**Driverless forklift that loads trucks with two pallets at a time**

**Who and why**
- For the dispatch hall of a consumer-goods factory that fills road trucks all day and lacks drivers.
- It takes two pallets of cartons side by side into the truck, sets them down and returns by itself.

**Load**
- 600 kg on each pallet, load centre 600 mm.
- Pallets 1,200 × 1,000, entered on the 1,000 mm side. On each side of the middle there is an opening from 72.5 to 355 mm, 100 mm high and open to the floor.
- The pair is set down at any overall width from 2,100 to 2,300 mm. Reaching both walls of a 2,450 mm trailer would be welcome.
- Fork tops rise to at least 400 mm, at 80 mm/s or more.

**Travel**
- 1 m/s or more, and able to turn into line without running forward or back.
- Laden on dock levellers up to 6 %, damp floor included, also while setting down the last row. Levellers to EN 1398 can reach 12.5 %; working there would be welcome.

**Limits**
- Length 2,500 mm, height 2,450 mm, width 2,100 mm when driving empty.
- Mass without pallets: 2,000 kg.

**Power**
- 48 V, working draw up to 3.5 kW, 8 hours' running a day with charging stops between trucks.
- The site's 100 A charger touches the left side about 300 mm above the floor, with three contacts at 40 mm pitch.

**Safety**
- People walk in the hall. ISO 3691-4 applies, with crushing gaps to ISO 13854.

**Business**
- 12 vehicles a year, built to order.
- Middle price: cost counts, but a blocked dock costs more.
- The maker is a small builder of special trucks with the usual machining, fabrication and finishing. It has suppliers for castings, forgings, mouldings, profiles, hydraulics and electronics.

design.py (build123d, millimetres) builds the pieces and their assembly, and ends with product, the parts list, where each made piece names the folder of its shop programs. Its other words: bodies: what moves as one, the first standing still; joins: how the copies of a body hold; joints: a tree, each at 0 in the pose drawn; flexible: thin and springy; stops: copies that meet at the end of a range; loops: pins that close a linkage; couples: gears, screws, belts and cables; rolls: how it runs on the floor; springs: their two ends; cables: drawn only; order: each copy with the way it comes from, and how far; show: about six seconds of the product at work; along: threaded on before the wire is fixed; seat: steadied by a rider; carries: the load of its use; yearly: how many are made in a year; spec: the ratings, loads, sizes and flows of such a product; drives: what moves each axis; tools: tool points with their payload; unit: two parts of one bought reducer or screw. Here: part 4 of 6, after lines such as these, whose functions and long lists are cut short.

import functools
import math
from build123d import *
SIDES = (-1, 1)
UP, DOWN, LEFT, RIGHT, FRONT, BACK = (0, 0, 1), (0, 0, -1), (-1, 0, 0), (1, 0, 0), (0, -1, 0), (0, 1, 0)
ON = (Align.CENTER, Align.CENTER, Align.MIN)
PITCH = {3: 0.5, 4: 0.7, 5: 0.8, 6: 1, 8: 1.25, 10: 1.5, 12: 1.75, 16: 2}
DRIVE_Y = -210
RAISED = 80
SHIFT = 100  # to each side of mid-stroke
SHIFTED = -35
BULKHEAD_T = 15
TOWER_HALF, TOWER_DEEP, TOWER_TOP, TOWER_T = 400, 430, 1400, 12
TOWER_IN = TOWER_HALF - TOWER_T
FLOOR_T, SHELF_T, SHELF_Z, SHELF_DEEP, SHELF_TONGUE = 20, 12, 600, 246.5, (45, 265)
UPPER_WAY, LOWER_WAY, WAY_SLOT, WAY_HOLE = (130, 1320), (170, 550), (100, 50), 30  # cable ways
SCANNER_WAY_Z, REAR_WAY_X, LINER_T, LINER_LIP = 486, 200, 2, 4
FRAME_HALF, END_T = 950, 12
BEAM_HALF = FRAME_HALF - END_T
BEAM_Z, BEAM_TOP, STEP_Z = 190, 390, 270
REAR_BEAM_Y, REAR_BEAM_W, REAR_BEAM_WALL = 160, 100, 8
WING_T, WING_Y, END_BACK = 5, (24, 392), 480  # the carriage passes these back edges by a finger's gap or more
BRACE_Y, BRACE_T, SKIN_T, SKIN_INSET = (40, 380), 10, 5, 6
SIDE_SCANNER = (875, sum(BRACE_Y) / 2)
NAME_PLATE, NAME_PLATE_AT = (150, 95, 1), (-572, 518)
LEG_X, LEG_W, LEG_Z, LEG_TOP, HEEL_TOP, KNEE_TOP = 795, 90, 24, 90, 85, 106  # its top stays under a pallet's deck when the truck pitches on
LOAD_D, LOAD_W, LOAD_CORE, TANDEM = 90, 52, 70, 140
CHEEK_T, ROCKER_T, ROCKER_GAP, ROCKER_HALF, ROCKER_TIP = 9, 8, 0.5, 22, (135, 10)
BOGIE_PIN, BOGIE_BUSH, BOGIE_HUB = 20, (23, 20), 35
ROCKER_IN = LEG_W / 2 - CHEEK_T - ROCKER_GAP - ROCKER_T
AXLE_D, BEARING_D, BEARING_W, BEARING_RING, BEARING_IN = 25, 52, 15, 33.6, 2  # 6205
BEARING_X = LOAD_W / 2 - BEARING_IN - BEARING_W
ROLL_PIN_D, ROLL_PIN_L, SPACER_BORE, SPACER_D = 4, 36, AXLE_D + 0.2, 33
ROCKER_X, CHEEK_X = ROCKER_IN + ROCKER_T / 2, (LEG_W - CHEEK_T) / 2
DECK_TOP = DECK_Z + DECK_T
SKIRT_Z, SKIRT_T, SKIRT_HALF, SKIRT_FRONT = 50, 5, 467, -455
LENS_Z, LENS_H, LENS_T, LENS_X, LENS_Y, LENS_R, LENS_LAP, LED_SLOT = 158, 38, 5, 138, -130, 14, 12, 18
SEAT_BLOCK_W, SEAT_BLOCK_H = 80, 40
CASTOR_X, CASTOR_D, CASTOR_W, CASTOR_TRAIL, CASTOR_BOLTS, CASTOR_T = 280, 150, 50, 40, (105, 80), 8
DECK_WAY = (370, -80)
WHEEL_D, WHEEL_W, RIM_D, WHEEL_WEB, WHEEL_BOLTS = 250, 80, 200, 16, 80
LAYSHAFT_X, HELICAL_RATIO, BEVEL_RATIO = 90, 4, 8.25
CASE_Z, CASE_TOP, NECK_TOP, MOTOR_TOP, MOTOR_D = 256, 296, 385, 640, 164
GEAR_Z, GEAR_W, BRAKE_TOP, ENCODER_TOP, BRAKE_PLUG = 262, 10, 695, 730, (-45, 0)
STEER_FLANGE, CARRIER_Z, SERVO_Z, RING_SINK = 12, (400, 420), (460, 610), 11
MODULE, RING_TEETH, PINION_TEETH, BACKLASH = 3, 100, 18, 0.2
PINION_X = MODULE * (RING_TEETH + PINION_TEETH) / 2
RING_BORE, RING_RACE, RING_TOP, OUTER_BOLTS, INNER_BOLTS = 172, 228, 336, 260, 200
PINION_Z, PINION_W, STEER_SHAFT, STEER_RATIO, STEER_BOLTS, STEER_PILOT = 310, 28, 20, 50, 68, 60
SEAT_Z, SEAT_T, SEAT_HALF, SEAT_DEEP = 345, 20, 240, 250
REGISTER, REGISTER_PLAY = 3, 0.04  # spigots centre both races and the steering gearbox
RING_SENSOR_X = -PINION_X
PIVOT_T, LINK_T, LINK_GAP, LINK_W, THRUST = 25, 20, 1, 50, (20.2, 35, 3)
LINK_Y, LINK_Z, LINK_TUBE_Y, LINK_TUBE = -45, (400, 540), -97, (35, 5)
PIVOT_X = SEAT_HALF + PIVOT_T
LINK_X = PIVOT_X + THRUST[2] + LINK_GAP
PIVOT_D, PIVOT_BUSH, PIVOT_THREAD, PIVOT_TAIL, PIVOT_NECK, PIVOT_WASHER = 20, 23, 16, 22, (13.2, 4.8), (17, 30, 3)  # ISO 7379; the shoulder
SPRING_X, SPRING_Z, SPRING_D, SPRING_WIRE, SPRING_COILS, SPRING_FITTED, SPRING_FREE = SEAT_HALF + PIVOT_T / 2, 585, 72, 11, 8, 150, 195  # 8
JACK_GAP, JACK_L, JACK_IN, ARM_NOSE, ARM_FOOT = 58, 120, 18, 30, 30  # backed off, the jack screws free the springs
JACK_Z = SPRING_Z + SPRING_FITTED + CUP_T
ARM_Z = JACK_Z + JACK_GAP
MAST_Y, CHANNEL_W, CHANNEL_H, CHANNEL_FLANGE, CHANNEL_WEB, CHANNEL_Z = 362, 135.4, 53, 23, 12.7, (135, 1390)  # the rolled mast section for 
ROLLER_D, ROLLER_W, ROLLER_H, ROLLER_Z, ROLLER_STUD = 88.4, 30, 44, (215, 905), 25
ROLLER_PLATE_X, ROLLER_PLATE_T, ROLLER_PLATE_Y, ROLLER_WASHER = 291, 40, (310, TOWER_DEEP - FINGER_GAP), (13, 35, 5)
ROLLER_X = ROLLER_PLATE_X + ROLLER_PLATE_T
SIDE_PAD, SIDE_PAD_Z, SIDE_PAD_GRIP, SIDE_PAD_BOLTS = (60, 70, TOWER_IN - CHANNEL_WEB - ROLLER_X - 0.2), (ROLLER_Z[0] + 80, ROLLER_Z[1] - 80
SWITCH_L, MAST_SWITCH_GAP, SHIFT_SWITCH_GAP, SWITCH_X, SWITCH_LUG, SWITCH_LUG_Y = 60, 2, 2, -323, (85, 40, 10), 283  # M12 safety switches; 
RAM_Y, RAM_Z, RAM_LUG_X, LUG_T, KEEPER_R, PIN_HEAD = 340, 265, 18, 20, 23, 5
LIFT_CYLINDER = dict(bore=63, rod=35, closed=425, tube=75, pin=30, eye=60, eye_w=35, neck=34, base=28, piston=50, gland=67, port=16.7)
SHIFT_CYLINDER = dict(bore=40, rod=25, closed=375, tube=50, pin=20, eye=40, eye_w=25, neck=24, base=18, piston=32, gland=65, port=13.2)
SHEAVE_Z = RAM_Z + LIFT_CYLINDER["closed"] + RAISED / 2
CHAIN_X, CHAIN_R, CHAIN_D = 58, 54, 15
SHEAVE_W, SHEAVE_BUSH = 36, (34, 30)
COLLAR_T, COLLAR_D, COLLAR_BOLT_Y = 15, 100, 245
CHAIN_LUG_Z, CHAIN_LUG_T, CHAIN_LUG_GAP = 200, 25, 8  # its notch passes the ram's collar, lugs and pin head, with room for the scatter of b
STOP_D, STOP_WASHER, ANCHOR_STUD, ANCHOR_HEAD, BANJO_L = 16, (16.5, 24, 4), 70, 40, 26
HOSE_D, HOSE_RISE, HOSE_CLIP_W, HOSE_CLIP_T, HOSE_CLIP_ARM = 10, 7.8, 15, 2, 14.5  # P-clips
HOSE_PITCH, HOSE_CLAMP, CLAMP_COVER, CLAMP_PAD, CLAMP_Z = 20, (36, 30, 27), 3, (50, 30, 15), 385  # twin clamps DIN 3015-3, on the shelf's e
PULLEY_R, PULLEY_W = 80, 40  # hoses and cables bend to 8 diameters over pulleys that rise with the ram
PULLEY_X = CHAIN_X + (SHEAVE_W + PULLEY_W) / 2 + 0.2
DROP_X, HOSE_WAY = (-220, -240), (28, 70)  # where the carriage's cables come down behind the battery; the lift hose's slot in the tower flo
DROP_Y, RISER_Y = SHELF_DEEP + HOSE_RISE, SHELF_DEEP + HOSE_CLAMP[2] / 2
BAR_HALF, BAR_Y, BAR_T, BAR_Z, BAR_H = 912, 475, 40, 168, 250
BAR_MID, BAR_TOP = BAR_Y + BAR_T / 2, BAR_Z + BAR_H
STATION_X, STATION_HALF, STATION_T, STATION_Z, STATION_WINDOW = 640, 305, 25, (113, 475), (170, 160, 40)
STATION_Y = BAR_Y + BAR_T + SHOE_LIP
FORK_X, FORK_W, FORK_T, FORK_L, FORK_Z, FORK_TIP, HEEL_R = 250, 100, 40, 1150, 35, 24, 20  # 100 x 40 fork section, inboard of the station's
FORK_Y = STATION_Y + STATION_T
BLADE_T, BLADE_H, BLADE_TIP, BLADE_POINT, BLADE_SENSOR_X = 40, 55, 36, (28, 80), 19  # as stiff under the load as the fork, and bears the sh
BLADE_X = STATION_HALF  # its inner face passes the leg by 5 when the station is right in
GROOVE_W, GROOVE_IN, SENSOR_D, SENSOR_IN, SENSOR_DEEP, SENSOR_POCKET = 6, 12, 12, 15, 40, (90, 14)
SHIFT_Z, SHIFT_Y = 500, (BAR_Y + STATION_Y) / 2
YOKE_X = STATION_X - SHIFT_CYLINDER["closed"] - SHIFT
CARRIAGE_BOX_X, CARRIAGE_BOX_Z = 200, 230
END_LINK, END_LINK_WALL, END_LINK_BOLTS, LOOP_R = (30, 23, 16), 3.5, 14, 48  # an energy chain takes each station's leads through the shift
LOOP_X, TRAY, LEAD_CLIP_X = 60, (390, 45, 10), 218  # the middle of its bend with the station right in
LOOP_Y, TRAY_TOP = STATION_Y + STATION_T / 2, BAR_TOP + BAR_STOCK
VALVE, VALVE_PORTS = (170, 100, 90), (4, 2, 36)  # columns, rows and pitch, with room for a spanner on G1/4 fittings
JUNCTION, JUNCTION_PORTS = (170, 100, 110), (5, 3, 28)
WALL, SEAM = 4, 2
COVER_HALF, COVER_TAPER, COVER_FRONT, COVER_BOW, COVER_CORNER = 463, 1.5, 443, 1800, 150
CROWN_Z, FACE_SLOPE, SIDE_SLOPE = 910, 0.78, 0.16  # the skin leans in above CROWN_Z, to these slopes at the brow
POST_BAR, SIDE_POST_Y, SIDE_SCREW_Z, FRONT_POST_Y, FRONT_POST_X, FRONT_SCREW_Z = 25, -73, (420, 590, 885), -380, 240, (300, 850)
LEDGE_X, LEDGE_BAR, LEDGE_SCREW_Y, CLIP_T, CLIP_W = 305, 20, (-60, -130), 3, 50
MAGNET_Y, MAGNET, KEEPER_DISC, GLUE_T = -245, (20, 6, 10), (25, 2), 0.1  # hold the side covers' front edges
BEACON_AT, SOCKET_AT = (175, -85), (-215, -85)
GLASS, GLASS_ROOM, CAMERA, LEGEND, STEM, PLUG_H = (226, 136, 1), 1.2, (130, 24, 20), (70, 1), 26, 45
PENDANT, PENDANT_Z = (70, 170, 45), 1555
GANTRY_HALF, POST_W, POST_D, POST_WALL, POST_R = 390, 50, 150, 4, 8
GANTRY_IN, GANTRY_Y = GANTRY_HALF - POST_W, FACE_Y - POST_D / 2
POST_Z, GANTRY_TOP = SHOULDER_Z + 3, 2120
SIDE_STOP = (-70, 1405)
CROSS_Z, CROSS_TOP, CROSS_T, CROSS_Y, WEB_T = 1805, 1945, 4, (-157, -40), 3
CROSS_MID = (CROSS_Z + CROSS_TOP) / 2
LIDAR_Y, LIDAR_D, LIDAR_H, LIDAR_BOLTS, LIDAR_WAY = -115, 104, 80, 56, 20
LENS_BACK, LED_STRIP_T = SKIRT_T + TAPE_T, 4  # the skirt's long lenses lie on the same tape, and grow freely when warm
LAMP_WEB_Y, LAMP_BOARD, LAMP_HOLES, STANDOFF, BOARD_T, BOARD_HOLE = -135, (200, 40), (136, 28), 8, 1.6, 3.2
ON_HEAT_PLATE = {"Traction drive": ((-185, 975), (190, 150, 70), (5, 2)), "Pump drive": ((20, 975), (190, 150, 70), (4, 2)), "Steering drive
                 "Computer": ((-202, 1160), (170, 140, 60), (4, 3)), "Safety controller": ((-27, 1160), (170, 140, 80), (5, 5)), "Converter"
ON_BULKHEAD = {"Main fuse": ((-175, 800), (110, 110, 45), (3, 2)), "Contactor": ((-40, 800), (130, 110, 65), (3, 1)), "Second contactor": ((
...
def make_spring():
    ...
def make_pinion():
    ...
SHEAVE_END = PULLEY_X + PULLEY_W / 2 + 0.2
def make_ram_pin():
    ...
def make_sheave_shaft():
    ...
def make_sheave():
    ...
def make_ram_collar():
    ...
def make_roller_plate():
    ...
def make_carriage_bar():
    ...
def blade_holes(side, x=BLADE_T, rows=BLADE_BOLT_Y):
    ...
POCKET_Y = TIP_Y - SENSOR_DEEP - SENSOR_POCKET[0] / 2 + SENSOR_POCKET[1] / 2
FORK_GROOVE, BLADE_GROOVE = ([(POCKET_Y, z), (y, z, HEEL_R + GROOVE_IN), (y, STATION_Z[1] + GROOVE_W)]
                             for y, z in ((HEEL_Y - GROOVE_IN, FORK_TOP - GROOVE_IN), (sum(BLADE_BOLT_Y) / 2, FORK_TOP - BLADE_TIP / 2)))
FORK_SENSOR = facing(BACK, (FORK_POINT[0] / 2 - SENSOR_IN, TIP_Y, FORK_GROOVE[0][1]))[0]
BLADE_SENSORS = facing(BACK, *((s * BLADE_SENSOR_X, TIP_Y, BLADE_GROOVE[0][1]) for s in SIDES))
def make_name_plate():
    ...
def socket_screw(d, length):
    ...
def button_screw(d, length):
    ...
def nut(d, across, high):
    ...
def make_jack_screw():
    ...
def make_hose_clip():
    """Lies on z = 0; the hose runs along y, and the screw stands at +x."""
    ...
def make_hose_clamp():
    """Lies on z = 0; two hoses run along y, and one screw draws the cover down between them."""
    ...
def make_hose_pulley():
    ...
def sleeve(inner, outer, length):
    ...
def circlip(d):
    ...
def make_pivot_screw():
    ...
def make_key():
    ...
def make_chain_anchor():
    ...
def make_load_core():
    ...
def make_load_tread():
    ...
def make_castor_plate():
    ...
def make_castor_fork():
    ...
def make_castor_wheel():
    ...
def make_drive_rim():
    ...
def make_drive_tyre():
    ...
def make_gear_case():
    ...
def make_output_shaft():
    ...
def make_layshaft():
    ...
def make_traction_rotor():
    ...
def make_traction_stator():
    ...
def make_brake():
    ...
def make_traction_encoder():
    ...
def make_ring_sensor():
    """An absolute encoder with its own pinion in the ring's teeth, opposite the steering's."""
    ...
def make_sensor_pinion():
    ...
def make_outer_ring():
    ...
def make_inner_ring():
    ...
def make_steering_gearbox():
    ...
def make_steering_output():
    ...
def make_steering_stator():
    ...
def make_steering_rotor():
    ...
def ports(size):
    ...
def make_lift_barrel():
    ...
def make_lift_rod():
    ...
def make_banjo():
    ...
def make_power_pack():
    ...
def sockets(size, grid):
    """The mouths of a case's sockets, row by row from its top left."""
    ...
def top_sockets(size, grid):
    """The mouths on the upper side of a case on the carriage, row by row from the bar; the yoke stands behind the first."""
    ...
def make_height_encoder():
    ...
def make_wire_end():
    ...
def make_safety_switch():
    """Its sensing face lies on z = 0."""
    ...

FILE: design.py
def make_pendant():
    with BuildPart() as pendant:
        with BuildSketch():
            RectangleRounded(*PENDANT[:2], 14)
        extrude(amount=PENDANT[2])
        fillet(pendant.edges().group_by(Axis.Z)[-1], 8)
        rod((0, -PENDANT[1] / 2, PENDANT[2] / 2), FRONT, SOCKET_D, SOCKET_H)
        with Locations((0, 0, PENDANT[2])):
            with GridLocations(26, 30, 2, 4):
                Cylinder(8, 2, align=ON)
    return pendant.part


# Where the copies stand


def across(x, y=0, z=0):
    """A left and a right copy, the left one turned round."""
    return [Pos(-x, y, z) * TURN, Pos(x, y, z)]


def outward(x, y, z):
    return [facing((s, 0, 0), (s * x, y, z))[0] for s in SIDES]


def at(place, *point):
    return tuple((place * Pos(*point)).position)


PIVOTS = [(y, z) for z in LINK_Z for y in (LINK_Y, DRIVE_Y)]
PIVOT_SEATS = [p for y, z in PIVOTS for p in outward(PIVOT_X, y, z)]
PIVOT_BACKS = lifted(PIVOT_SEATS, -PIVOT_T)
SPRING_SEATS = [Pos(s * SPRING_X, DRIVE_Y, 0) for s in SIDES]
STOP_SCREW_SEATS = [p * OVER for z in STOP_Z for p in outward(TOWER_IN - CHANNEL_WEB, MAST_Y, z)]
SIDE_POSTS = [p * Rot(0, -COVER_TAPER, 0) for y, back in ((SIDE_POST_Y, 0), (MAGNET_Y, MAGNET[1] + KEEPER_DISC[1] + GLUE_T)) for p in across(inset_row(DECK_TOP, WALL)[0] - back, y, DECK_TOP)]
MAGNET_SEATS = [post * facing(RIGHT, (0, 0, side_post_length(z)))[0] for z in SIDE_SCREW_Z for post in SIDE_POSTS[2:]]
STEER_UNIT = STEER * Pos(PINION_X, 0, 0)
PINION_SEAT = STEER_UNIT * Rot(0, 0, 180 / PINION_TEETH)

BEARING_SEATS = within(LOAD_WHEELS, [Pos(0, 0, -BEARING_X - BEARING_W), Pos(0, 0, BEARING_X)])
BOGIE_PINS = [bogie * Rot(0, 90, 0) for bogie in BOGIES]
LOAD_AXLES = within(BOGIES, [Pos(0, s * TANDEM / 2, 0) * Rot(0, s * 90, 0) for s in SIDES])
ROLL_PINS = lifted(within(BOGIE_PINS, PIVOT_CROSS_HOLE) + within(LOAD_AXLES, AXLE_CROSS_HOLE), -ROLL_PIN_L)
LIFT_SEAT = Plane((0, RAM_Y, RAM_Z), x_dir=UP, z_dir=FRONT).location
BANJO_SEATS = [LIFT_SEAT * Pos(port) * Rot(0, 0, turn) for port, turn in zip(ports(LIFT_CYLINDER), (0, 180))]
SHEAVE_SEATS, PULLEY_SEATS = (outward(x, RAM_Y, SHEAVE_Z) for x in (CHAIN_X, PULLEY_X))
HOSE_CLAMPS = SHELF_CLAMPS + within([CARRIAGE], CLAMP_PADS)
HOSE_CLIPS = SHELF_CLIPS + within([CARRIAGE], BAR_CLIPS)
END_LINKS = within([CARRIAGE], FIXED_LINKS) + [station * link for station, link in zip(STATIONS, MOVING_LINKS)]
SWITCH_SEATS = [SWITCH_LUG_SEAT, *within([CARRIAGE], SHIFT_SWITCH_HOLES)]
SWITCHES = [seat * Pos(0, 0, seat.position.Y - face) for seat, face in zip(SWITCH_SEATS, [ROLLER_PLATE_Y[0] - MAST_SWITCH_GAP] + 2 * [STATION_Y - SHIFT_SWITCH_GAP])]
ANCHOR_SEATS = across(CHAIN_X, RAM_Y - CHAIN_R, BEAM_TOP + FLOOR_T) + within([CARRIAGE], across(CHAIN_X, RAM_Y + CHAIN_R, CHAIN_LUG_Z + CHAIN_LUG_T))
ANCHOR_RISE = 25
ROLLER_SEATS = within([CARRIAGE], [p for z in ROLLER_Z for p in outward(ROLLER_X, MAST_Y, z)])
ROLLER_BACKS = [p * Pos(0, 0, -ROLLER_PLATE_T) * OVER for p in ROLLER_SEATS]
SIDE_PAD_SEATS = within([CARRIAGE], [p for z in SIDE_PAD_Z for p in outward(ROLLER_X, MAST_Y, z)])
SHIFT_SEATS = within([CARRIAGE], across(YOKE_X, SHIFT_Y, SHIFT_Z))
SHIFT_PINS = (within([CARRIAGE], [Plane((s * YOKE_X, BAR_Y - STATION_T, SHIFT_Z), x_dir=DOWN, z_dir=BACK).location for s in SIDES])
              + within(STATIONS, [Plane((0, FORK_Y, SHIFT_Z), x_dir=DOWN, z_dir=FRONT).location]))
KEEPERS = [KEEPER, *within([CARRIAGE], YOKE_KEEPERS), *within(STATIONS, STATION_KEEPER)]
STATION_PLATES = [STATIONS[0] * Pos(0, STATION_Y + FORK_Y, 0) * TURN, STATIONS[1]]
TIP_SENSORS = [p for fork, blade, seat in zip(FORKS, BLADES, BLADE_SENSORS) for p in (fork * FORK_SENSOR, blade * seat)]
BLADE_SCREWS = [blade * p for s, blade in zip(SIDES, BLADES) for p in blade_holes(s)]
SHOES = [station * p for station, seats in zip(STATIONS, SHOE_SEATS) for p in seats]
CLIP_SEATS = [Pos(0, 0, z) * turn for z in FRONT_SCREW_Z for turn in (FLIP, HERE)]
COVER_SEATS = lifted([on_side(s, SIDE_POST_Y, z) for z in SIDE_SCREW_Z for s in SIDES], -WALL)
LIGHT_SEATS = [Pos(0, 0, LENS_Z) * turn for turn in (FLIP, HERE)]
STOP_SEATS = [*outward(GANTRY_HALF, *SIDE_STOP), PANEL_STOP]
STOP_BUTTONS = lifted(STOP_SEATS, LEGEND[1])
PENDANT_SEAT = Plane((-GANTRY_HALF, LIDAR_Y, PENDANT_Z), x_dir=FRONT, z_dir=LEFT).location
LIDAR_SEAT = Pos(0, LIDAR_Y, CROSS_TOP)
SCANNERS = [*lifted(SCANNER_SEATS, SEAT_BLOCK_H), REAR_SCANNER, *lifted(CORNER_SEATS, SEAT_BLOCK_H)]
LAMP_BOARDS = [seat * Pos(0, 0, STANDOFF) * turn for seat, turn in zip(LAMP_SEATS, (TURN, HERE))]
STANDOFF_SEATS = within([OUTPUT_SEAT], corners(*OUTPUT_HOLES)) + within(LAMP_SEATS, corners(*LAMP_HOLES))
CARRIAGE_CASE_HOLES = within([CARRIAGE * VALVE_SEAT], case_holes(VALVE)) + within([CARRIAGE * JUNCTION_SEAT], case_holes(JUNCTION))
OUTPUT_PLUGS = [(-37.5 + 15 * k, -30) for k in range(6)] + [(-35, 30), (15, 30)]  # six channels, supply, inputs
LAMP_PLUG = (LAMP_BOARD[0] / 2 - 5, 0)


# Cables and hoses


def lead(d, *way, finish="black rubber", bend=4):
    """A cable through corners, bent to so many diameters; a name among them says which body holds those that follow."""
    body, corners_ = "frame", []
    for step in way:
        if isinstance(step, str):
            body = step
        else:
            corners_.append((body, Vector(step)))
    runs = [b[1] - a[1] for a, b in zip(corners_, corners_[1:])]
    points = [(*corners_[0], runs[0])]
    for (body, corner), a, b in zip(corners_[1:], runs, runs[1:]):
        room = min(bend * d * math.tan(math.radians(a.get_angle(b)) / 2), a.length / (1 if a is runs[0] else 2), b.length / (1 if b is runs[-1] else 2))
        points += [(body, corner - a.normalized() * room, a), (body, corner + b.normalized() * room, b)]
    points.append((*corners_[-1], runs[-1]))
    kept = [p for p, before in zip(points, [None] + points) if not before or (p[1] - before[1]).length > 1]
    return {"d": d, "finish": finish, "through": [[body, [round(v, 1) for v in p], [round(v, 3) for v in way.normalized()]] for body, p, way in kept]}


def out_of(name, k, lane):
    """From a unit's socket forward to a lane of the head."""
    _, size, grid = (ON_HEAT_PLATE | ON_BULKHEAD)[name] if name in CASES else (None, None, None)
    x, y, z = at(CASES[name], *sockets(size, grid)[k]) if size else at(OUTPUT_SEAT, *OUTPUT_PLUGS[k], STANDOFF + BOARD_T + 6)
    return [(x, y, z), (x, -lane, z)]


def patch(d, start, end, lane, **look):
    return lead(d, *out_of(*start, lane), *out_of(*end, lane)[::-1], **look)


def into(seat, run=30, aside=0):
    """The last run to the plug behind a control."""
    return [at(seat, aside, 0, -STEM - run), at(seat, aside, 0, -STEM)]


def from_battery(k, z, lane):
    x, y, _ = BATTERY_POSTS[k]
    return [BATTERY_POSTS[k], (x, y, z), (x, -lane, z)]


def on_top(seat, size, grid, k, z):
    """From a socket of a case on the carriage, up to a height."""
    x, y, low = at(CARRIAGE * seat, *top_sockets(size, grid)[k])
    return [(x, y, low), (x, y, z)]


def down_to(point, z):
    return [(*point[:2], z), point]


def valve(k, z):
    return on_top(VALVE_SEAT, VALVE, VALVE_PORTS, k, z)


def junction(k, z):
    return on_top(JUNCTION_SEAT, JUNCTION, JUNCTION_PORTS, k, z)


def isolator(k, y):
    """From one of its terminals forward."""
    x, mouth, z = at(ISOLATOR_SEAT, *sockets(ISOLATOR, (2, 2))[k])
    return [(x, mouth, z), (x, y, z)]


def along_yoke(k, z, x):
    """From the junction box along the yoke's face, behind chains and hoses, to the right."""
    return [*junction(k, z), (-PULLEY_X - PULLEY_W / 2, YOKE_LANE, z), (x, YOKE_LANE, z)]


def over_pulley(x, end):
    """Up through a clamp on the shelf, over a pulley on the ram, and down through a clamp on the yoke."""
    _, y, z = at(HOSE_CLAMPS[2], 0, 0, HOSE_CLAMP[2] / 2)
    return ["ram", *((x, RAM_Y + s * PULLEY_R, SHEAVE_Z + PULLEY_R) for s in SIDES), "carriage", (x, y, z + 5), (x, y, z - HOSE_CLAMP[1] - 5), *end[::-1]]


def along_bar(k):
    """From a shift's safety switch inward along the bar's face, between shoes and roller plate."""
    side, (x, y, z) = SIDES[k], at(SWITCHES[k + 1], *SWITCH_PLUG)
    return [(x, y, z), (x, y - 18, z), (x - side * 40, y - 18, z + 50), *((run, BAR_Y - 3, LANE_Z) for run in (x - side * 110, side * (ROLLER_PLATE_X - 10)))]


def energy_chain(k, dy=0, dz=0):
    """From the end link on the tray round the bend to the one on the station."""
    side, x = SIDES[k], SIDES[k] * (LOOP_X + (SHIFT + SHIFTED) / 2 - LOOP_R + dz)
    low, high = (at(link, -side * END_LINK[0] / 2, dy, END_LINK[2] / 2 - s * dz) for s, link in zip(SIDES, END_LINKS[k::2]))
    return ["carriage", low, (x, *low[1:]), STATION_BODIES[k], (x, *high[1:]), high]


def station_leads(k):
    """Four leads run through a clip on the bar and an energy chain to a station: for the fork's tip, the blade's tip, the load sensor and the camera."""
    side, on = SIDES[k], lambda x, y, z: at(STATIONS[k], SIDES[k] * x, y, z)
    face, top, over_top = FORK_Y + 3, STATION_Z[1], STATION_Z[1] + 14

    def groove(tine, x, path, sensor):
        return [at(tine, x, path[2][0], over_top), at(tine, x, *path[1][:2]), at(tine, x, POCKET_Y - SENSOR_POCKET[0] / 2 + 8, path[0][1]), *(at(sensor, 0, 0, -SENSOR_DEEP - run) for run in (20, 0))]

    def to_case(foot, z, seat, plug):
        mouth = at(STATIONS[k] * seat, *plug)
        return [on(foot, face, z), *down_to(mouth, z + RAISED)]

    ways = [groove(FORKS[k], (FORK_W - GROOVE_W) / 2, FORK_GROOVE, TIP_SENSORS[2 * k])[1:],
            [on(-96, face, top - 5), on(150, face, top - 5), on(200, face, over_top), *(on(x, BLADE_GROOVE[2][0], over_top) for x in (260, BLADE_X + 9)), *groove(BLADES[k], side * (BLADE_T - GROOVE_W / 2), BLADE_GROOVE, TIP_SENSORS[2 * k + 1])],
            to_case(-103, 225, LOAD_SENSOR_SEATS[k], LOAD_SENSOR_PLUG), to_case(-110, 215, PALLET_CAMERA_SEAT, PALLET_CAMERA_PLUG)]
    for n, way in enumerate(ways):
        dy, dz = 2 * SIDES[n // 2], 2 * SIDES[n % 2]
        x, z = side * (LEAD_CLIP_X + dy), RAISED + TRAY_TOP + END_LINK[2] / 2 + dz
        start = along_yoke((3, 4, 8, 9)[n], z, x) if side > 0 else [*junction((1, 2, 6, 7)[n], z), (x, BAR_Y, z)]
        *chain, mouth = energy_chain(k, dy, dz)
        del chain[1]
        yield lead(4, "carriage", *start, (x, LOOP_Y + dy, z), *chain, (mouth[0] + side * 2 * END_LINK[0], *mouth[1:]), (*way[0][:2], mouth[2]), *way, bend=8)


def post_way(side, dx, dy, top):
    """From the head up through the console's shoulder into a post."""
    x, y = side * (GANTRY_HALF - POST_W / 2 + dx), LIDAR_Y + dy
    return [(x, y, 1205), (x, y, top)]


def deck_way(side, dx, low, dy=0):
    x, y = side * (DECK_WAY[0] + dx), DECK_WAY[1] + dy
    return [(side * 335, -150, 980), (x, y, 800), (x, y, low)]


def lower_way(x, z):
    """Down the front of the bulkhead and back through it."""
    return [(x, -150, 850), (x, -55, 700), (x, -55, z)]


YOKE_LANE, LANE_Z = BAR_Y - STATION_T - 4, RAISED + BAR_TOP - 6
PORT_Z = RAISED + CARRIAGE_BOX_Z + 85  # where hoses and cables turn down into valve and junction box
GROOVE_X = [PULLEY_X - s * HOSE_PITCH / 2 for s in SIDES]
STATION_BODIES = ("left station", "right station")
RED, ORANGE, GREY, YELLOW = ({"finish": f"{colour} rubber"} for colour in ("red", "orange", "grey", "yellow"))
STEEL = {"finish": "blackened steel"}

# Rails: 48 V from the battery (230 Ah, 300 A peak, fused inside), through both poles of the isolator, the 250 A main fuse and two contactors in series to traction and pump drive, on 35 mm2 cores;
#   from the second contactor through a 40 A fuse to the steering drive, on 4 mm2; 24 V, 15 A from the converter, on a 15 A fuse ahead of the contactors, to computer, safety controller and output board.
#   The key switch enables the converter: with the key out, all 24 V is off and the contactors are open. Sensors take 24 V through their own leads.
# The brush plate charges the battery through its fused charge port, which stays dead until the pilot pad meets the charger.
# Traction motor (70 A, 175 A peak) and its encoder: traction drive. Steering motor (10 A, 30 A peak) and its encoder: steering drive. Pump motor (80 A), lift and lowering valve (48 V, 0.5 A): pump drive.
# Output board, 1 A a channel: two light strips, two lamp boards, beacon, sounder.
# Junction box, with its own 24 V lead and on the safety controller's bus, which passes pictures and set points on to the computer: shift valves, stroke sensors, the shifts' safety switches, tip sensors, load sensors, pallet cameras.
# Computer: drives (CAN), battery management, radio, touchscreen, camera, mapping scanner, height encoder, pressure transmitter, the hand control's keys.
# Safety controller, inputs, on two channels: three stop buttons, six safety scanners, the traction encoder's second output, the absolute ring sensor, the mast's safety switch, the tilt sensor,
#   the key switch (automatic or manual) and the hand control's enabling switch; and the start and reset buttons.
#   By fail-safe telegrams through computer and radio, the entrances of fenced places; inside one, it stops the truck when they report a person or fall silent for 0.5 s.
#   Only while they report this truck inside and the place shut may the carriage come below travel height.
#   Outputs, each with its own lead: both contactors, safe torque off of traction and steering drive, and the brake (24 V, 1.6 A). The contactors also stop the pump and shut the lowering valve.
#   Until the mast's switch sees the carriage at travel height, it allows 0.3 m/s at most toward the forks, and no shift outward once that station's switch is uncovered; with one uncovered, no lowering past it.
#   On a slope of over 3 per cent it allows 0.5 m/s, and over the rated gradient only a creep back. In manual mode it allows 0.3 m/s, and nothing moves unless the enabling switch is held.
# Leads to sensors, lamps, coils and controls have two or more cores in one sheath. Cable ties, hose ferrules, terminal boots and the potting of the fork grooves are not drawn
CABLES = [
    *(lead(11, BATTERY_POSTS[post], (*BATTERY_POSTS[post][:2], z), *isolator(k, y)[::-1], **look) for post, z, k, y, look in ((0, 1326, 2, 180, {}), (2, 1300, 3, 130, RED))),
    *(lead(11, *isolator(k, y), (x, y, 1325), (x, -lane, 1312), *out_of(*end, lane)[::-1], **look)
      for k, y, x, end, lane, look in ((0, 80, 105, ("Traction drive", 1), 215, {}), (1, 55, 155, ("Main fuse", 0), 200, RED))),
    patch(11, ("Main fuse", 1), ("Contactor", 0), 135, **RED),
    patch(11, ("Contactor", 1), ("Second contactor", 0), 140, **RED),
    patch(11, ("Second contactor", 1), ("Traction drive", 2), 175, **RED),
    patch(11, ("Second contactor", 1), ("Pump drive", 2), 160, **RED),
    patch(11, ("Traction drive", 1), ("Pump drive", 1), 195),
    patch(5, ("Second contactor", 1), ("Main fuse", 2), 155, **RED),
    patch(5, ("Main fuse", 5), ("Steering drive", 1), 185, **RED),
    patch(5, ("Pump drive", 1), ("Steering drive", 0), 145),
    patch(5, ("Main fuse", 4), ("Converter", 4), 225, **RED),
    patch(5, ("Pump drive", 1), ("Converter", 5), 130),
    *(lead(d, stud, (-350, *stud[1:]), (-350, stud[1], 1040), (BATTERY_POSTS[k][0], -170, 1190), *from_battery(k, 1312, 170)[::-1], **look)
      for d, stud, k, look in zip((9, 5, 9), CHARGER_STUDS, (3, 4, 5), (RED, GREY, {}))),
    *(lead(9, *out_of("Traction drive", 5 + k, 330 + 12 * k), (-40 + 12 * k, -330 - 12 * k, 900), "drive head", *down_to(at(STEER * MOTOR_STUDS[2 - k], 0, 0, 0), 790), bend=6, **ORANGE) for k in range(3)),
    lead(5, *out_of("Safety controller", 13, 290), (-110, -290, 850), "drive head", *down_to(at(STEER, *BRAKE_PLUG, BRAKE_TOP + SOCKET_H), 780), bend=8, **YELLOW),
    lead(6, *out_of("Traction drive", 9, 270), (-60, -270, 890), "drive head", *down_to(at(STEER, *WHEEL_ENCODER_PLUGS[1]), 810), bend=8, **GREY),
    lead(6, *out_of("Safety controller", 14, 305), (30, -305, 890), "drive head", *down_to(at(STEER, *WHEEL_ENCODER_PLUGS[0]), 810), bend=8, **YELLOW),
    lead(5, *out_of("Safety controller", 18, 280), (RING_SENSOR_X, -280, 800), "seat", *down_to(at(STEER * RING_SENSOR_SEAT, *RING_SENSOR_PLUG), 650), bend=8, **YELLOW),
    *(lead(7, *out_of("Steering drive", 3 + k, 280), (170 + 28 * k, -280, 800), "seat", *down_to(at(STEER_UNIT, 28 * k - 14, 0, SERVO_Z[1] + SOCKET_H), 700), bend=6, **look) for k, look in enumerate((ORANGE, GREY))),
    *(lead(11, *out_of("Pump drive", 4 + k, 150), *lower_way(stud[0], stud[2]), stud, **look) for k, (stud, look) in enumerate(zip(PUMP_STUDS, (RED, {})))),
    patch(6, ("Converter", 0), ("Computer", 3), 170),
    patch(6, ("Converter", 2), ("Safety controller", 3), 145),
    patch(6, ("Converter", 1), ("Output board", 6), 110),
    patch(6, ("Computer", 8), ("Traction drive", 0), 135, **GREY),
    patch(6, ("Traction drive", 4), ("Pump drive", 0), 135, **GREY),
    patch(6, ("Pump drive", 3), ("Steering drive", 2), 160, **GREY),
    patch(6, ("Computer", 7), ("Safety controller", 4), 145, **GREY),
    patch(6, ("Computer", 11), ("Output board", 7), 185, **GREY),
    patch(5, ("Computer", 2), ("Radio", 0), 125, **GREY),
    *(patch(5, ("Safety controller", k), end, lane, **YELLOW)
      for k, end, lane in ((12, ("Traction drive", 8), 240), (15, ("Steering drive", 5), 240), (16, ("Contactor", 2), 210), (17, ("Second contactor", 2), 218), (20, ("Tilt sensor", 0), 140))),
    patch(4, ("Output board", 3), ("Sounder", 0), 120),
    lead(6, *from_battery(1, 1308, 130), *out_of("Computer", 6, 130)[::-1], **GREY),
    lead(6, *out_of("Computer", 1, 180), *into(PANEL), **GREY),
    lead(5, *out_of("Computer", 5, 155), (-40, -110, 1290), *into(CAMERA_SEAT), **GREY),
    lead(6, *out_of("Computer", 0, 125), (-245, -100, 1280), *into(SOCKET_SEAT, 50, -3), **GREY),
    lead(5, *out_of("Safety controller", 21, 250), (-200, -100, 1280), *into(SOCKET_SEAT, 50, 3), **YELLOW),
    lead(7, *out_of("Computer", 10, 235), *post_way(1, 4, 0, CROSS_MID), *down_to(at(LIDAR_SEAT, 0, 0, -SOCKET_H), CROSS_MID), bend=3.2, **GREY),
    *(lead(4, *out_of("Safety controller", k, 190 + 8 * k), *into(seat), **YELLOW) for k, seat in zip((1, 0), BUTTON_SEATS[1:])),
    lead(4, *out_of("Converter", 3, 230), *into(BUTTON_SEATS[0], aside=3)),
    lead(4, *out_of("Safety controller", 22, 270), *into(BUTTON_SEATS[0], aside=-3), **YELLOW),
    lead(5, *out_of("Safety controller", 2, 200), *into(STOP_BUTTONS[2]), **YELLOW),
    *(lead(4, *out_of("Safety controller", k, 220), *post_way(s, -5, 3, POST_Z + 25), (s * (GANTRY_IN + 10), SIDE_STOP[0], SIDE_STOP[1] - 50), *into(seat, 15), **YELLOW)
      for s, k, seat in zip(SIDES, (6, 7), STOP_BUTTONS)),
    lead(6, *out_of("Safety controller", 11, 245), *deck_way(1, -5, 175), (425, -140, 175), (400, -250, 185), (310, -315, 185), (250, -390, 185), *(at(SCANNERS[0] * Pos(SCANNER_PLUG), run, 0, 0) for run in (60, 0)), **YELLOW),
    *(lead(6, *out_of("Safety controller", k, 275), *deck_way(s, 0, 168, -7), (s * 435, -160, 168), (s * 435, -250, 168), *(at(scanner * Pos(SCANNER_PLUG), run, 0, 0) for run in (25, 0)), **YELLOW)
      for s, k, scanner in zip(SIDES, (23, 24), SCANNERS[4:])),
    *(lead(6, *out_of("Safety controller", k, 255), *lower_way(s * LOWER_WAY[0], 566), (s * LOWER_WAY[0], 24, 566), (s * 350, 24, 566), (s * 350, SIDE_SCANNER[1], plug[2]), plug, **YELLOW)
      for s, k, plug in zip(SIDES, (8, 9), (at(p, *SCANNER_PLUG) for p in SCANNERS[1:3]))),
    *(lead(6, *out_of("Safety controller", 10, 260), *deck_way(1, 0, z, 7), (REAR_WAY_X, DECK_WAY[1] + 7, z), (REAR_WAY_X, y, z), (x, y, z), **YELLOW) for x, y, z in [at(REAR_SCANNER, *SCANNER_PLUG)]),
    *(lead(4, *out_of("Output board", k, 265), *deck_way(s, 5, LENS_Z), (s * 425, LENS_Y - 25, LENS_Z), (s * (SKIRT_HALF + LENS_BACK - LED_STRIP_T), LENS_Y - 25, LENS_Z)) for s, k in zip(SIDES, (0, 5))),
    *(lead(4, *out_of("Output board", k, 140), *post_way(s, 0, -6, GANTRY_TOP - 70), at(board_, LAMP_PLUG[0] + 33, 0, BOARD_T + 3), at(board_, *LAMP_PLUG, BOARD_T + 3))
      for s, k, board_ in zip(SIDES, (1, 4), LAMP_BOARDS)),
    lead(4, *out_of("Output board", 2, 100), (BEACON_AT[0], -100, 1280), *into(BEACON_SEAT, 50)),
    *(lead(4, *out_of(*start, 170), *lower_way(x, 535), (x, 20, 535), (-320, 20, 535), (-320, 235, end[2]), (end[0], 235, end[2]), end)
      for start, end, x in zip((("Pump drive", 6), ("Pump drive", 7), ("Computer", 9)), (*PACK_COILS, PACK_GAUGE), (-LOWER_WAY[0] + dx for dx in (-5, 5, 0)))),
    lead(5, *out_of("Computer", 4, 160), (-145, -160, 1335), (-145, 100, 1335), (-90, 220, 1420), *down_to(at(ENCODER_SEAT, *ENCODER_PLUG), 1420), **GREY),
    lead(4, *out_of("Safety controller", 19, 175), (-160, -150, 1328), (-160, 50, 1328), (-345, 190, 1260), *(at(SWITCHES[0] * Pos(SWITCH_PLUG), 0, 0, run) for run in (30, 0)), **YELLOW),
    *(lead(HOSE_D, *out_of(*start, 165), (x, -165, 1332), (x, 240, 1332), (drop, 240, 900), (drop, DROP_Y, 750), (drop, DROP_Y, z), (-groove, RISER_Y, z), *over_pulley(-groove, junction(k, PORT_Z)), bend=8, **GREY)
      for start, x, drop, z, groove, k in zip((("Converter", 6), ("Safety controller", 5)), (-100, -115), DROP_X, (520, 500), GROOVE_X, (13, 14))),
    lead(6, "carriage", *along_yoke(12, PORT_Z + 40, 120), (130, 420, PORT_Z + 45), (190, 420, PORT_Z + 45), *valve(6, PORT_Z + 30)[::-1], **GREY),
    lead(4, "carriage", *junction(10, 650), *down_to(at(SHIFT_SEATS[0], *STROKE_PLUG), 650), **GREY),
    lead(4, "carriage", *along_yoke(11, LANE_Z - 5, 125), (125, YOKE_LANE, 650), *down_to(at(SHIFT_SEATS[1], *STROKE_PLUG), 650), **GREY),
    lead(4, "carriage", *along_bar(0), *junction(0, LANE_Z)[::-1], **YELLOW),
    lead(4, "carriage", *along_bar(1), *along_yoke(5, LANE_Z, LEAD_CLIP_X)[::-1], **YELLOW),
    *(cable for k in range(2) for cable in station_leads(k)),
    lead(14, at(PENDANT_SEAT, 0, -PENDANT[1] / 2 - SOCKET_H, PENDANT[2] / 2), (-412, LIDAR_Y, 1380), (-465, -250, 1215), (-340, -290, 1285), (-270, -190, 1400), (-250, -135, 1460), at(SOCKET_SEAT, -8, -10, 25)),
    # hoses: lift line, rod side's drain, feed and return of the shift valves, four cylinder lines
    lead(12, PACK_PORTS[0], (PACK_PORTS[0][0], 205, PACK_PORTS[0][2]), *down_to(at(BANJO_SEATS[0], BANJO_L, 0, 8), PACK_PORTS[0][2])),
    lead(HOSE_D, PACK_PORTS[1], (0, at(BANJO_SEATS[1], 0, 0, 8)[1], PACK_PORTS[1][2]), at(BANJO_SEATS[1], BANJO_L, 0, 8)),
    *(lead(HOSE_D, port, (port[0], 215, port[2]), (x, RISER_Y, port[2] - 5), *over_pulley(x, valve(k, PORT_Z)), bend=8) for port, x, k in zip(PACK_PORTS[2:], GROOVE_X, (5, 4))),
    *(lead(HOSE_D, "carriage", *valve(k, z), *down_to(at(SHIFT_SEATS[k < 2], *ports(SHIFT_CYLINDER)[k in (1, 2)]), z)) for k, z in enumerate((665, 680, 700, 710))),
    *(lead(END_LINK[2], *energy_chain(k), finish="black plastic") for k in range(2)),
    lead(1, at(ENCODER_SEAT, *WIRE_OUTLET), "carriage", at(CARRIAGE * WIRE_SEAT, 0, 0, WIRE_END_H), **STEEL),
    *(lead(CHAIN_D, at(ANCHOR_SEATS[k], 0, 0, ANCHOR_RISE + ANCHOR_HEAD - 10), "ram", *((s * CHAIN_X, RAM_Y + t * CHAIN_R, SHEAVE_Z + CHAIN_R) for t in SIDES),
           "carriage", at(ANCHOR_SEATS[k + 2], 0, 0, ANCHOR_RISE + ANCHOR_HEAD - 10), **STEEL) for k, s in enumerate(SIDES)),
]


# The lists of the product


def copies(name, *numbers):
    return [f"{name}-{n}" for n in numbers]


def every(name, count):
    return copies(name, *range(1, count + 1))


def firsts(*names):
    return [f"{name}-1" for name in names]


def made(material, finish, *names):
    return {name: {"folder": name.lower().replace(" ", "_"), "material": material, "finish": finish} for name in names}


def standard(size, finish, *names):
    return {name: {"bought": size, "finish": finish} for name in names}


def bought(title, material, finish, grams, *threads):
    return {"bought": title, "material": material, "finish": finish, "grams": grams, **({"threads": [t for group in threads for t in group]} if threads else {})}


def thread(places, d, depth, pitch=None, male=False):
    return [{"male": male, "d": d, "pitch": pitch or PITCH[d], "from": list(at(p, 0, 0, 0)), "to": list(at(p, 0, 0, -depth))} for p in places]


def joined(how, *pairs):
    return [[a, b, how] for a, b in pairs]


def hinge(name, on, moves, point, axis, **more):
    return {"name": name, "type": "hinge", "on": on, "moves": moves, "at": list(point), "axis": list(axis), **more}


def slide(name, on, moves, point, axis, low, high, **more):
    return {"name": name, "type": "slide", "on": on, "moves": moves, "at": list(point), "axis": list(axis), "range": [low, high], **more}


def put(names, way=None, travel=None, path=None):
    step = {"put": [names] if isinstance(names, str) else list(names)}
    return step | ({"path": [list(p) for p in path]} if path else {"from": list(way), "travel": travel} if way else {})


def from_sides(left, right, travel, inward=False):
    return [put(left, RIGHT if inward else LEFT, travel), put(right, LEFT if inward else RIGHT, travel)]


def pairs_from_sides(name, count, travel, inward=False):
    """Odd copies are the left ones."""
    return from_sides(copies(name, *range(1, count + 1, 2)), copies(name, *range(2, count + 1, 2)), travel, inward)


def group(name, *steps):
    return {"group": name, "steps": list(steps)}


def run_of(name, size, k):
    """The k-th run of so many copies."""
    return copies(name, *range(k * size + 1, (k + 1) * size + 1))


S355, S235, C45, CRMO, WEAR_STEEL, ALUMINIUM = "structural steel S355", "mild steel S235", "steel C45", "alloy steel 42CrMo4", "wear steel 450 HB", "aluminium 6061-T6"
BLACK, ZINC, DARK, PLASTIC, CASE_GREY = "#1c1b1d paint", "zinc steel", "blackened steel", "black plastic", "#8d9196 paint"
WHITE, GREEN, GLOW = "#e8e6e0 paint", "#3f7a62 paint", "#8cffcf plastic"
DRIVE_UNIT = "vertical wheel drive: motor 48 V 3 kW, helical-bevel gearbox 33:1 with taper roller bearings and lip seals, spring brake 21 N m 24 V, safety encoder with two outputs"
STEER_DRIVE = "steering servo 48 V 400 W with absolute encoder and planetary gearbox 50:1"
SLEWING_RING = "sealed ball slewing ring, 100 outer teeth of module 3, bore 172"
RING_SENSOR = "absolute multi-turn safety encoder 24 V, two channels, with a measuring pinion of 18 teeth, module 3"
LIFT_RAM = "hydraulic cylinder 63/35 x 200, eye ends for 30 mm pins, 180 bar"
SHIFT_RAM = "hydraulic cylinder 40/25 x 200 with stroke sensor, eye ends for 20 mm pins, 180 bar"
CASTOR = "swivel castor 150 x 50, polyurethane on iron, plate 135 x 110, 700 kg"
DRIVE_WHEEL, LOAD_WHEEL = "drive wheel 250 x 80, soft polyurethane 80 Shore A on iron, 20 grooves across the tread, 900 kg, 5 holes on 80", "load wheel 90 x 52, Vulkollan polyurethane on steel, 550 kg, for two 6205"
BRUSH_PLATE, TOUCHSCREEN = "charging brush plate 100 A, two poles and pilot", "touchscreen 10 inch, 24 V 10 W"
BEACON = "green beacon 24 V 3 W, 85 across, on a stalk for a 22 mm hole, with plug"
STEM_THREAD = thread([HERE], 22, STEM - 10, 1.5, True)
PANEL_OUT, PANEL_IN = (tuple(Vector(0, -s, s * FACE_SLOPE).normalized()) for s in (1, -1))
CAP_OUT = tuple(Plane(CAP_FACE).z_dir)
SIDE_NAMES = ("left", "right")
BLADE_NAMES = firsts("Left blade", "Right blade")

def load_wheel_steps(k):
    n, out = k + 1, (SIDES[k // 2], 0, 0)
    bearing = lambda j: copies("Wheel bearing inner", j) + copies("Wheel bearing outer", j)
    return group(f"load wheel {n}", put(copies("Load wheel core", n) + copies("Load wheel tread", n)), put(bearing(2 * n - 1), -Vector(out), 30), put(f"Bearing spacer-{n}", out, 70), put(bearing(2 * n), out, 30),
                 put(f"Wheel spacer-{2 * n - 1}", out, 20), put(f"Wheel spacer-{2 * n}", -Vector(out), 20))


def bogie_steps(k):
    wheels = (2 * k + 1, 2 * k + 2)
    return group(f"{SIDE_NAMES[k]} bogie", put(f"Bogie hub-{k + 1}"), *from_sides(*run_of("Rocker", 2, k), 20), *from_sides(*run_of("Bogie bush", 2, k), 30), put(f"Grease nipple-{k + 9}", UP, 30),
                 *(put(f"@load wheel {n}", DOWN, 100) for n in wheels), *from_sides(*run_of("Load axle", 2, k), 80), put(run_of("Roll pin", 2, k + 1), UP, 50))


def station_steps(k):
    return group(STATION_BODIES[k], put(f"Station plate-{k + 1}"), put(f"Pin boss-{k + 3}", FRONT, 30), put(f"Blade seat-{k + 1}", BACK, 30), put(run_of("Shoe", 4, k), FRONT, 30), put(run_of("Shoe screw", 8, k), BACK, 60),
                 put(run_of("Grease nipple", 4, k), BACK, 40), put([f"Pallet camera-{k + 1}", f"Load sensor-{k + 1}"], BACK, 30), put(run_of("Station case screw", 8, k), BACK, 50))


def link_steps(k):
    return group(f"link {k + 1}", put(f"Link tube-{k + 1}"), *from_sides(f"Link arm-{2 * k + 1}", f"Link arm-{2 * k + 2}", 20),
                 *from_sides(copies("Link bush", 4 * k + 1, 4 * k + 3), copies("Link bush", 4 * k + 2, 4 * k + 4), 30))


if __name__ == "__main__":
    assembly = Compound(children=[
        HERE * make_bulkhead(),  # Bulkhead-1
        HERE * make_deck(),  # Deck-1
        LOWER_BEAM * make_lower_beam(),  # Lower beam-1
        UPPER_BEAM * make_upper_beam(),  # Upper beam-1
        *[p * button_screw(6, 10) for p in within([LOWER_BEAM], LOWER_VENTS) + within([UPPER_BEAM], UPPER_VENTS)],  # Beam screw
        Pos(0, REAR_BEAM_Y + REAR_BEAM_W / 2, (BEAM_Z + BEAM_TOP) / 2) * make_rear_beam(),  # Rear beam-1
        *[Pos(s * (BEAM_HALF + END_T / 2), 0, 0) * make_end_plate() for s in SIDES],  # End plate
        *[Pos(s * LEG_X, 0, 0) * make_leg() for s in SIDES],  # Leg
        *[Pos(s * (TOWER_HALF - TOWER_T / 2), 0, 0) * make_tower_side() for s in SIDES],  # Tower side
        HERE * make_tower_floor(),  # Tower floor-1
        HERE * make_shelf(),  # Shelf-1
        *[p * make_mast_channel() for p in across(TOWER_IN, MAST_Y)],  # Mast channel
        HERE * make_mast_tie(),  # Mast tie-1
        *[Pos(s * (RAM_LUG_X + LUG_T / 2), 0, 0) * make_ram_lug() for s in SIDES],  # Ram lug
        SWITCH_LUG_SEAT * make_switch_lug(),  # Switch lug-1
        *[Pos(s * (BEAM_HALF + TOWER_HALF) / 2, WING_Y[1], BEAM_TOP) * make_wing_deck() for s in SIDES],  # Wing deck
        *[p * make_brace_plate() for y in BRACE_Y for p in across(0, y)],  # Brace plate
        *[p * make_brace_skin() for p in across(0, SIDE_SCANNER[1])],  # Brace skin
        *[Pos(s * SPRING_X, 0, 0) * make_link_bracket() for s in SIDES],  # Link bracket
        *[p * make_side_post() for p in SIDE_POSTS],  # Side post
        *[p * make_front_post() for p in across(FRONT_POST_X - POST_BAR / 2, FRONT_POST_Y, DECK_TOP)],  # Front post
        *[Pos(s * LEDGE_X, 0, 0) * make_console_ledge() for s in SIDES],  # Console ledge
        *[p * make_skirt_lug() for p in SKIRT_LUGS],  # Skirt lug
        Pos(NAME_PLATE_AT[0], BRACE_Y[0] - BRACE_T / 2, NAME_PLATE_AT[1]) * WALL_UP * make_name_plate(),  # Name plate-1

        *[p * make_load_core() for p in LOAD_WHEELS],  # Load wheel core
        *[p * make_load_tread() for p in LOAD_WHEELS],  # Load wheel tread
        *[p * sleeve(AXLE_D, BEARING_RING, BEARING_W) for p in BEARING_SEATS],  # Wheel bearing inner
        *[p * sleeve(BEARING_RING + 0.4, BEARING_D, BEARING_W) for p in BEARING_SEATS],  # Wheel bearing outer
        *[p * make_bearing_spacer() for p in lifted(LOAD_WHEELS, -BEARING_X)],  # Bearing spacer
        *[p * make_wheel_spacer() for p in within(LOAD_WHEELS, lifted([HERE, OVER], BEARING_X + BEARING_W))],  # Wheel spacer
        *[p * make_load_axle() for p in LOAD_AXLES],  # Load axle
        *[p * make_rocker() for p in within(BOGIES, across(ROCKER_X))],  # Rocker
        *[p * make_bogie_hub() for p in BOGIES],  # Bogie hub
        *[p * sleeve(BOGIE_PIN + 0.04, *BOGIE_BUSH) for p in within(BOGIES, outward(ROCKER_IN + ROCKER_T - BOGIE_BUSH[1], 0, 0))],  # Bogie bush
        *[p * make_bogie_pin() for p in BOGIE_PINS],  # Bogie pin
        *[p * sleeve(2.4, ROLL_PIN_D, ROLL_PIN_L) for p in ROLL_PINS],  # Roll pin
        *[p * make_castor_plate() for p in CASTORS],  # Castor plate
        *[p * make_castor_fork() for p in CASTORS],  # Castor fork
        *[p * Pos(0, -CASTOR_TRAIL, CASTOR_D / 2) * Rot(0, 90, 0) * make_castor_wheel() for p in CASTORS],  # Castor wheel
        *[p * socket_screw(10, 30) for p in lifted(CASTOR_HOLES, CASTOR_T)],  # Castor screw

        STEER * make_gear_case(),  # Gear case-1
        STEER * make_output_shaft(),  # Output shaft-1
        STEER * Pos(LAYSHAFT_X, 0, 0) * make_layshaft(),  # Layshaft-1
        STEER * make_traction_rotor(),  # Traction rotor-1
        STEER * make_traction_stator(),  # Traction stator-1
        STEER * make_brake(),  # Traction brake-1
        STEER * make_traction_encoder(),  # Traction encoder-1
        STEER * WHEEL_SEAT * make_drive_rim(),  # Drive rim-1
        STEER * WHEEL_SEAT * make_drive_tyre(),  # Drive tyre-1
        *[STEER * p * socket_screw(12, 35) for p in lifted(WHEEL_HOLES, WHEEL_WEB)],  # Wheel screw
        STEER * make_outer_ring(),  # Toothed ring-1
        STEER * make_inner_ring(),  # Inner ring-1
        *[STEER * p * socket_screw(10, 45) for p in lifted(OUTER_HOLES, RING_TOP - CASE_TOP - RING_SINK)],  # Toothed ring screw
        *[STEER * p * socket_screw(10, 45) for p in lifted(INNER_HOLES, SEAT_T - REGISTER)],  # Inner ring screw
        STEER * make_drive_seat(),  # Drive seat-1
        *[Pos(s * SPRING_X, DRIVE_Y, 0) * make_seat_cheek() for s in SIDES],  # Seat cheek
        STEER_UNIT * make_steering_gearbox(),  # Steering gearbox-1
        STEER_UNIT * make_steering_stator(),  # Steering stator-1
        STEER_UNIT * make_steering_rotor(),  # Steering rotor-1
        PINION_SEAT * make_steering_output(),  # Steering output-1
        PINION_SEAT * KEY_SEAT * make_key(),  # Pinion key-1
        PINION_SEAT * Pos(0, 0, PINION_Z) * make_pinion(),  # Pinion-1
        PINION_SEAT * Pos(0, 0, PINION_Z - 2) * sleeve(8.4, 24, 2),  # Pinion washer-1
        PINION_SEAT * Pos(0, 0, PINION_Z - 2) * OVER * button_screw(8, 16),  # Pinion screw-1
        *[STEER * p * socket_screw(6, 30) for p in lifted(STEER_HOLES, STEER_FLANGE)],  # Steering screw
        STEER * RING_SENSOR_SEAT * make_ring_sensor(),  # Ring sensor-1
        STEER * RING_SENSOR_SEAT * Rot(0, 0, 180 / PINION_TEETH) * make_sensor_pinion(),  # Sensor pinion-1
        *[STEER * RING_SENSOR_SEAT * p * socket_screw(5, 12) for p in lifted(RING_SENSOR_HOLES, CASE_FOOT)],  # Ring sensor screw
        *[Pos(s * (LINK_X + LINK_T / 2), LINK_Y, z) * make_link_arm() for z in LINK_Z for s in SIDES],  # Link arm
        *[Pos(0, LINK_TUBE_Y, z) * make_link_tube() for z in LINK_Z],  # Link tube
        *[p * sleeve(PIVOT_D + 0.04, PIVOT_BUSH, LINK_T) for y, z in PIVOTS for p in outward(LINK_X, y, z)],  # Link bush
        *[p * sleeve(*THRUST) for p in PIVOT_SEATS],  # Thrust washer
        *[p * make_pivot_screw() for p in PIVOT_BACKS],  # Pivot screw
        *[p * OVER * sleeve(*PIVOT_WASHER) for p in PIVOT_BACKS],  # Pivot washer
        *[p * OVER * nut(PIVOT_THREAD, 24, 14.8) for p in lifted(PIVOT_BACKS, -PIVOT_WASHER[2])],  # Pivot nut
        *[p * make_spring_cup() for p in lifted(SPRING_SEATS, SPRING_Z)],  # Spring cup
        *[p * make_spring() for p in lifted(SPRING_SEATS, SPRING_Z)],  # Spring
        *[p * OVER * make_spring_cap() for p in lifted(SPRING_SEATS, SPRING_Z + SPRING_FITTED)],  # Spring cap
        *[p * make_jack_screw() for p in lifted(SPRING_SEATS, JACK_Z - JACK_IN + JACK_L)],  # Jack screw
        *[p * OVER * nut(12, 18, 10.8) for p in lifted(SPRING_SEATS, ARM_Z)],  # Jack nut
        *[p * nut(12, 18, 6) for p in lifted(SPRING_SEATS, ARM_Z + ARM_NOSE)],  # Jack lock nut
        *[Pos(s * SPRING_X, 0, 0) * make_spring_arm() for s in SIDES],  # Spring arm
        *[p * socket_screw(12, 45) for p in lifted(ARM_HOLES, ARM_FOOT)],  # Spring arm screw

        HERE * make_power_pack(),  # Power pack-1
        *[p * socket_screw(10, 35) for p in lifted(PACK_HOLES, BULKHEAD_T)],  # Power pack screw
        LIFT_SEAT * make_lift_barrel(),  # Lift barrel-1
        LIFT_SEAT * Pos(RAISED / 2, 0, 0) * make_lift_rod(),  # Lift rod-1
        *[p * make_banjo() for p in BANJO_SEATS],  # Banjo
        RAM_PIN_SEAT * make_ram_pin(),  # Ram pin-1
        *[p * circlip(LIFT_CYLINDER["pin"]) for p in outward(SHEAVE_END, RAM_Y, SHEAVE_Z)],  # Large circlip
        *[p * socket_screw(6, 16) for p in lifted(KEEPERS, PIN_HEAD)],  # Keeper screw
        HERE * make_ram_collar(),  # Ram collar-1
        *[p * socket_screw(8, 25) for p in lifted(COLLAR_HOLES, COLLAR_T)],  # Collar screw
        Pos(0, RAM_Y, SHEAVE_Z) * Rot(0, 90, 0) * make_sheave_shaft(),  # Sheave shaft-1
        *[p * make_sheave() for p in SHEAVE_SEATS],  # Sheave
        *[p * sleeve(LIFT_CYLINDER["pin"] + 0.04, *SHEAVE_BUSH) for p in lifted(SHEAVE_SEATS, -SHEAVE_BUSH[1] / 2)],  # Sheave bush
        *[p * make_chain_anchor() for p in lifted(ANCHOR_SEATS, ANCHOR_RISE)],  # Chain anchor
        *[p * nut(16, 24, 8) for p in ANCHOR_SEATS],  # Anchor lock nut
        *[p * Pos(0, 0, -t) * OVER * nut(16, 24, 14.8) for p, t in zip(ANCHOR_SEATS, (FLOOR_T, FLOOR_T, CHAIN_LUG_T, CHAIN_LUG_T))],  # Anchor nut
        *[p * sleeve(*STOP_WASHER) for p in STOP_SCREW_SEATS],  # Stop washer
        *[p * socket_screw(STOP_D, 16) for p in lifted(STOP_SCREW_SEATS, STOP_WASHER[2])],  # Stop screw
        *[p * make_hose_pulley() for p in PULLEY_SEATS],  # Hose pulley
        *[p * make_hose_clamp() for p in HOSE_CLAMPS],  # Hose clamp
        *[p * socket_screw(6, 40) for p in lifted(HOSE_CLAMPS, HOSE_CLAMP[2] + CLAMP_COVER)],  # Hose clamp screw
        *[p * make_hose_clip() for p in HOSE_CLIPS],  # Hose clip
        *[p * Pos(HOSE_CLIP_ARM, 0, HOSE_CLIP_T) * socket_screw(6, 12) for p in HOSE_CLIPS],  # Hose clip screw
        *[p * make_safety_switch() for p in SWITCHES],  # Safety switch
        *[p * nut(12, 18, 6) for p in SWITCH_SEATS],  # Switch nut
        ENCODER_SEAT * make_height_encoder(),  # Height encoder-1
        CARRIAGE * WIRE_SEAT * make_wire_end(),  # Wire end-1
        *[ENCODER_SEAT * p * socket_screw(5, 12) for p in lifted(case_holes(ENCODER), CASE_FOOT)],  # Encoder screw

        CARRIAGE * make_carriage_bar(),  # Carriage bar-1
        *[CARRIAGE * Pos(s * (ROLLER_PLATE_X + ROLLER_PLATE_T / 2), 0, 0) * make_roller_plate() for s in SIDES],  # Roller plate
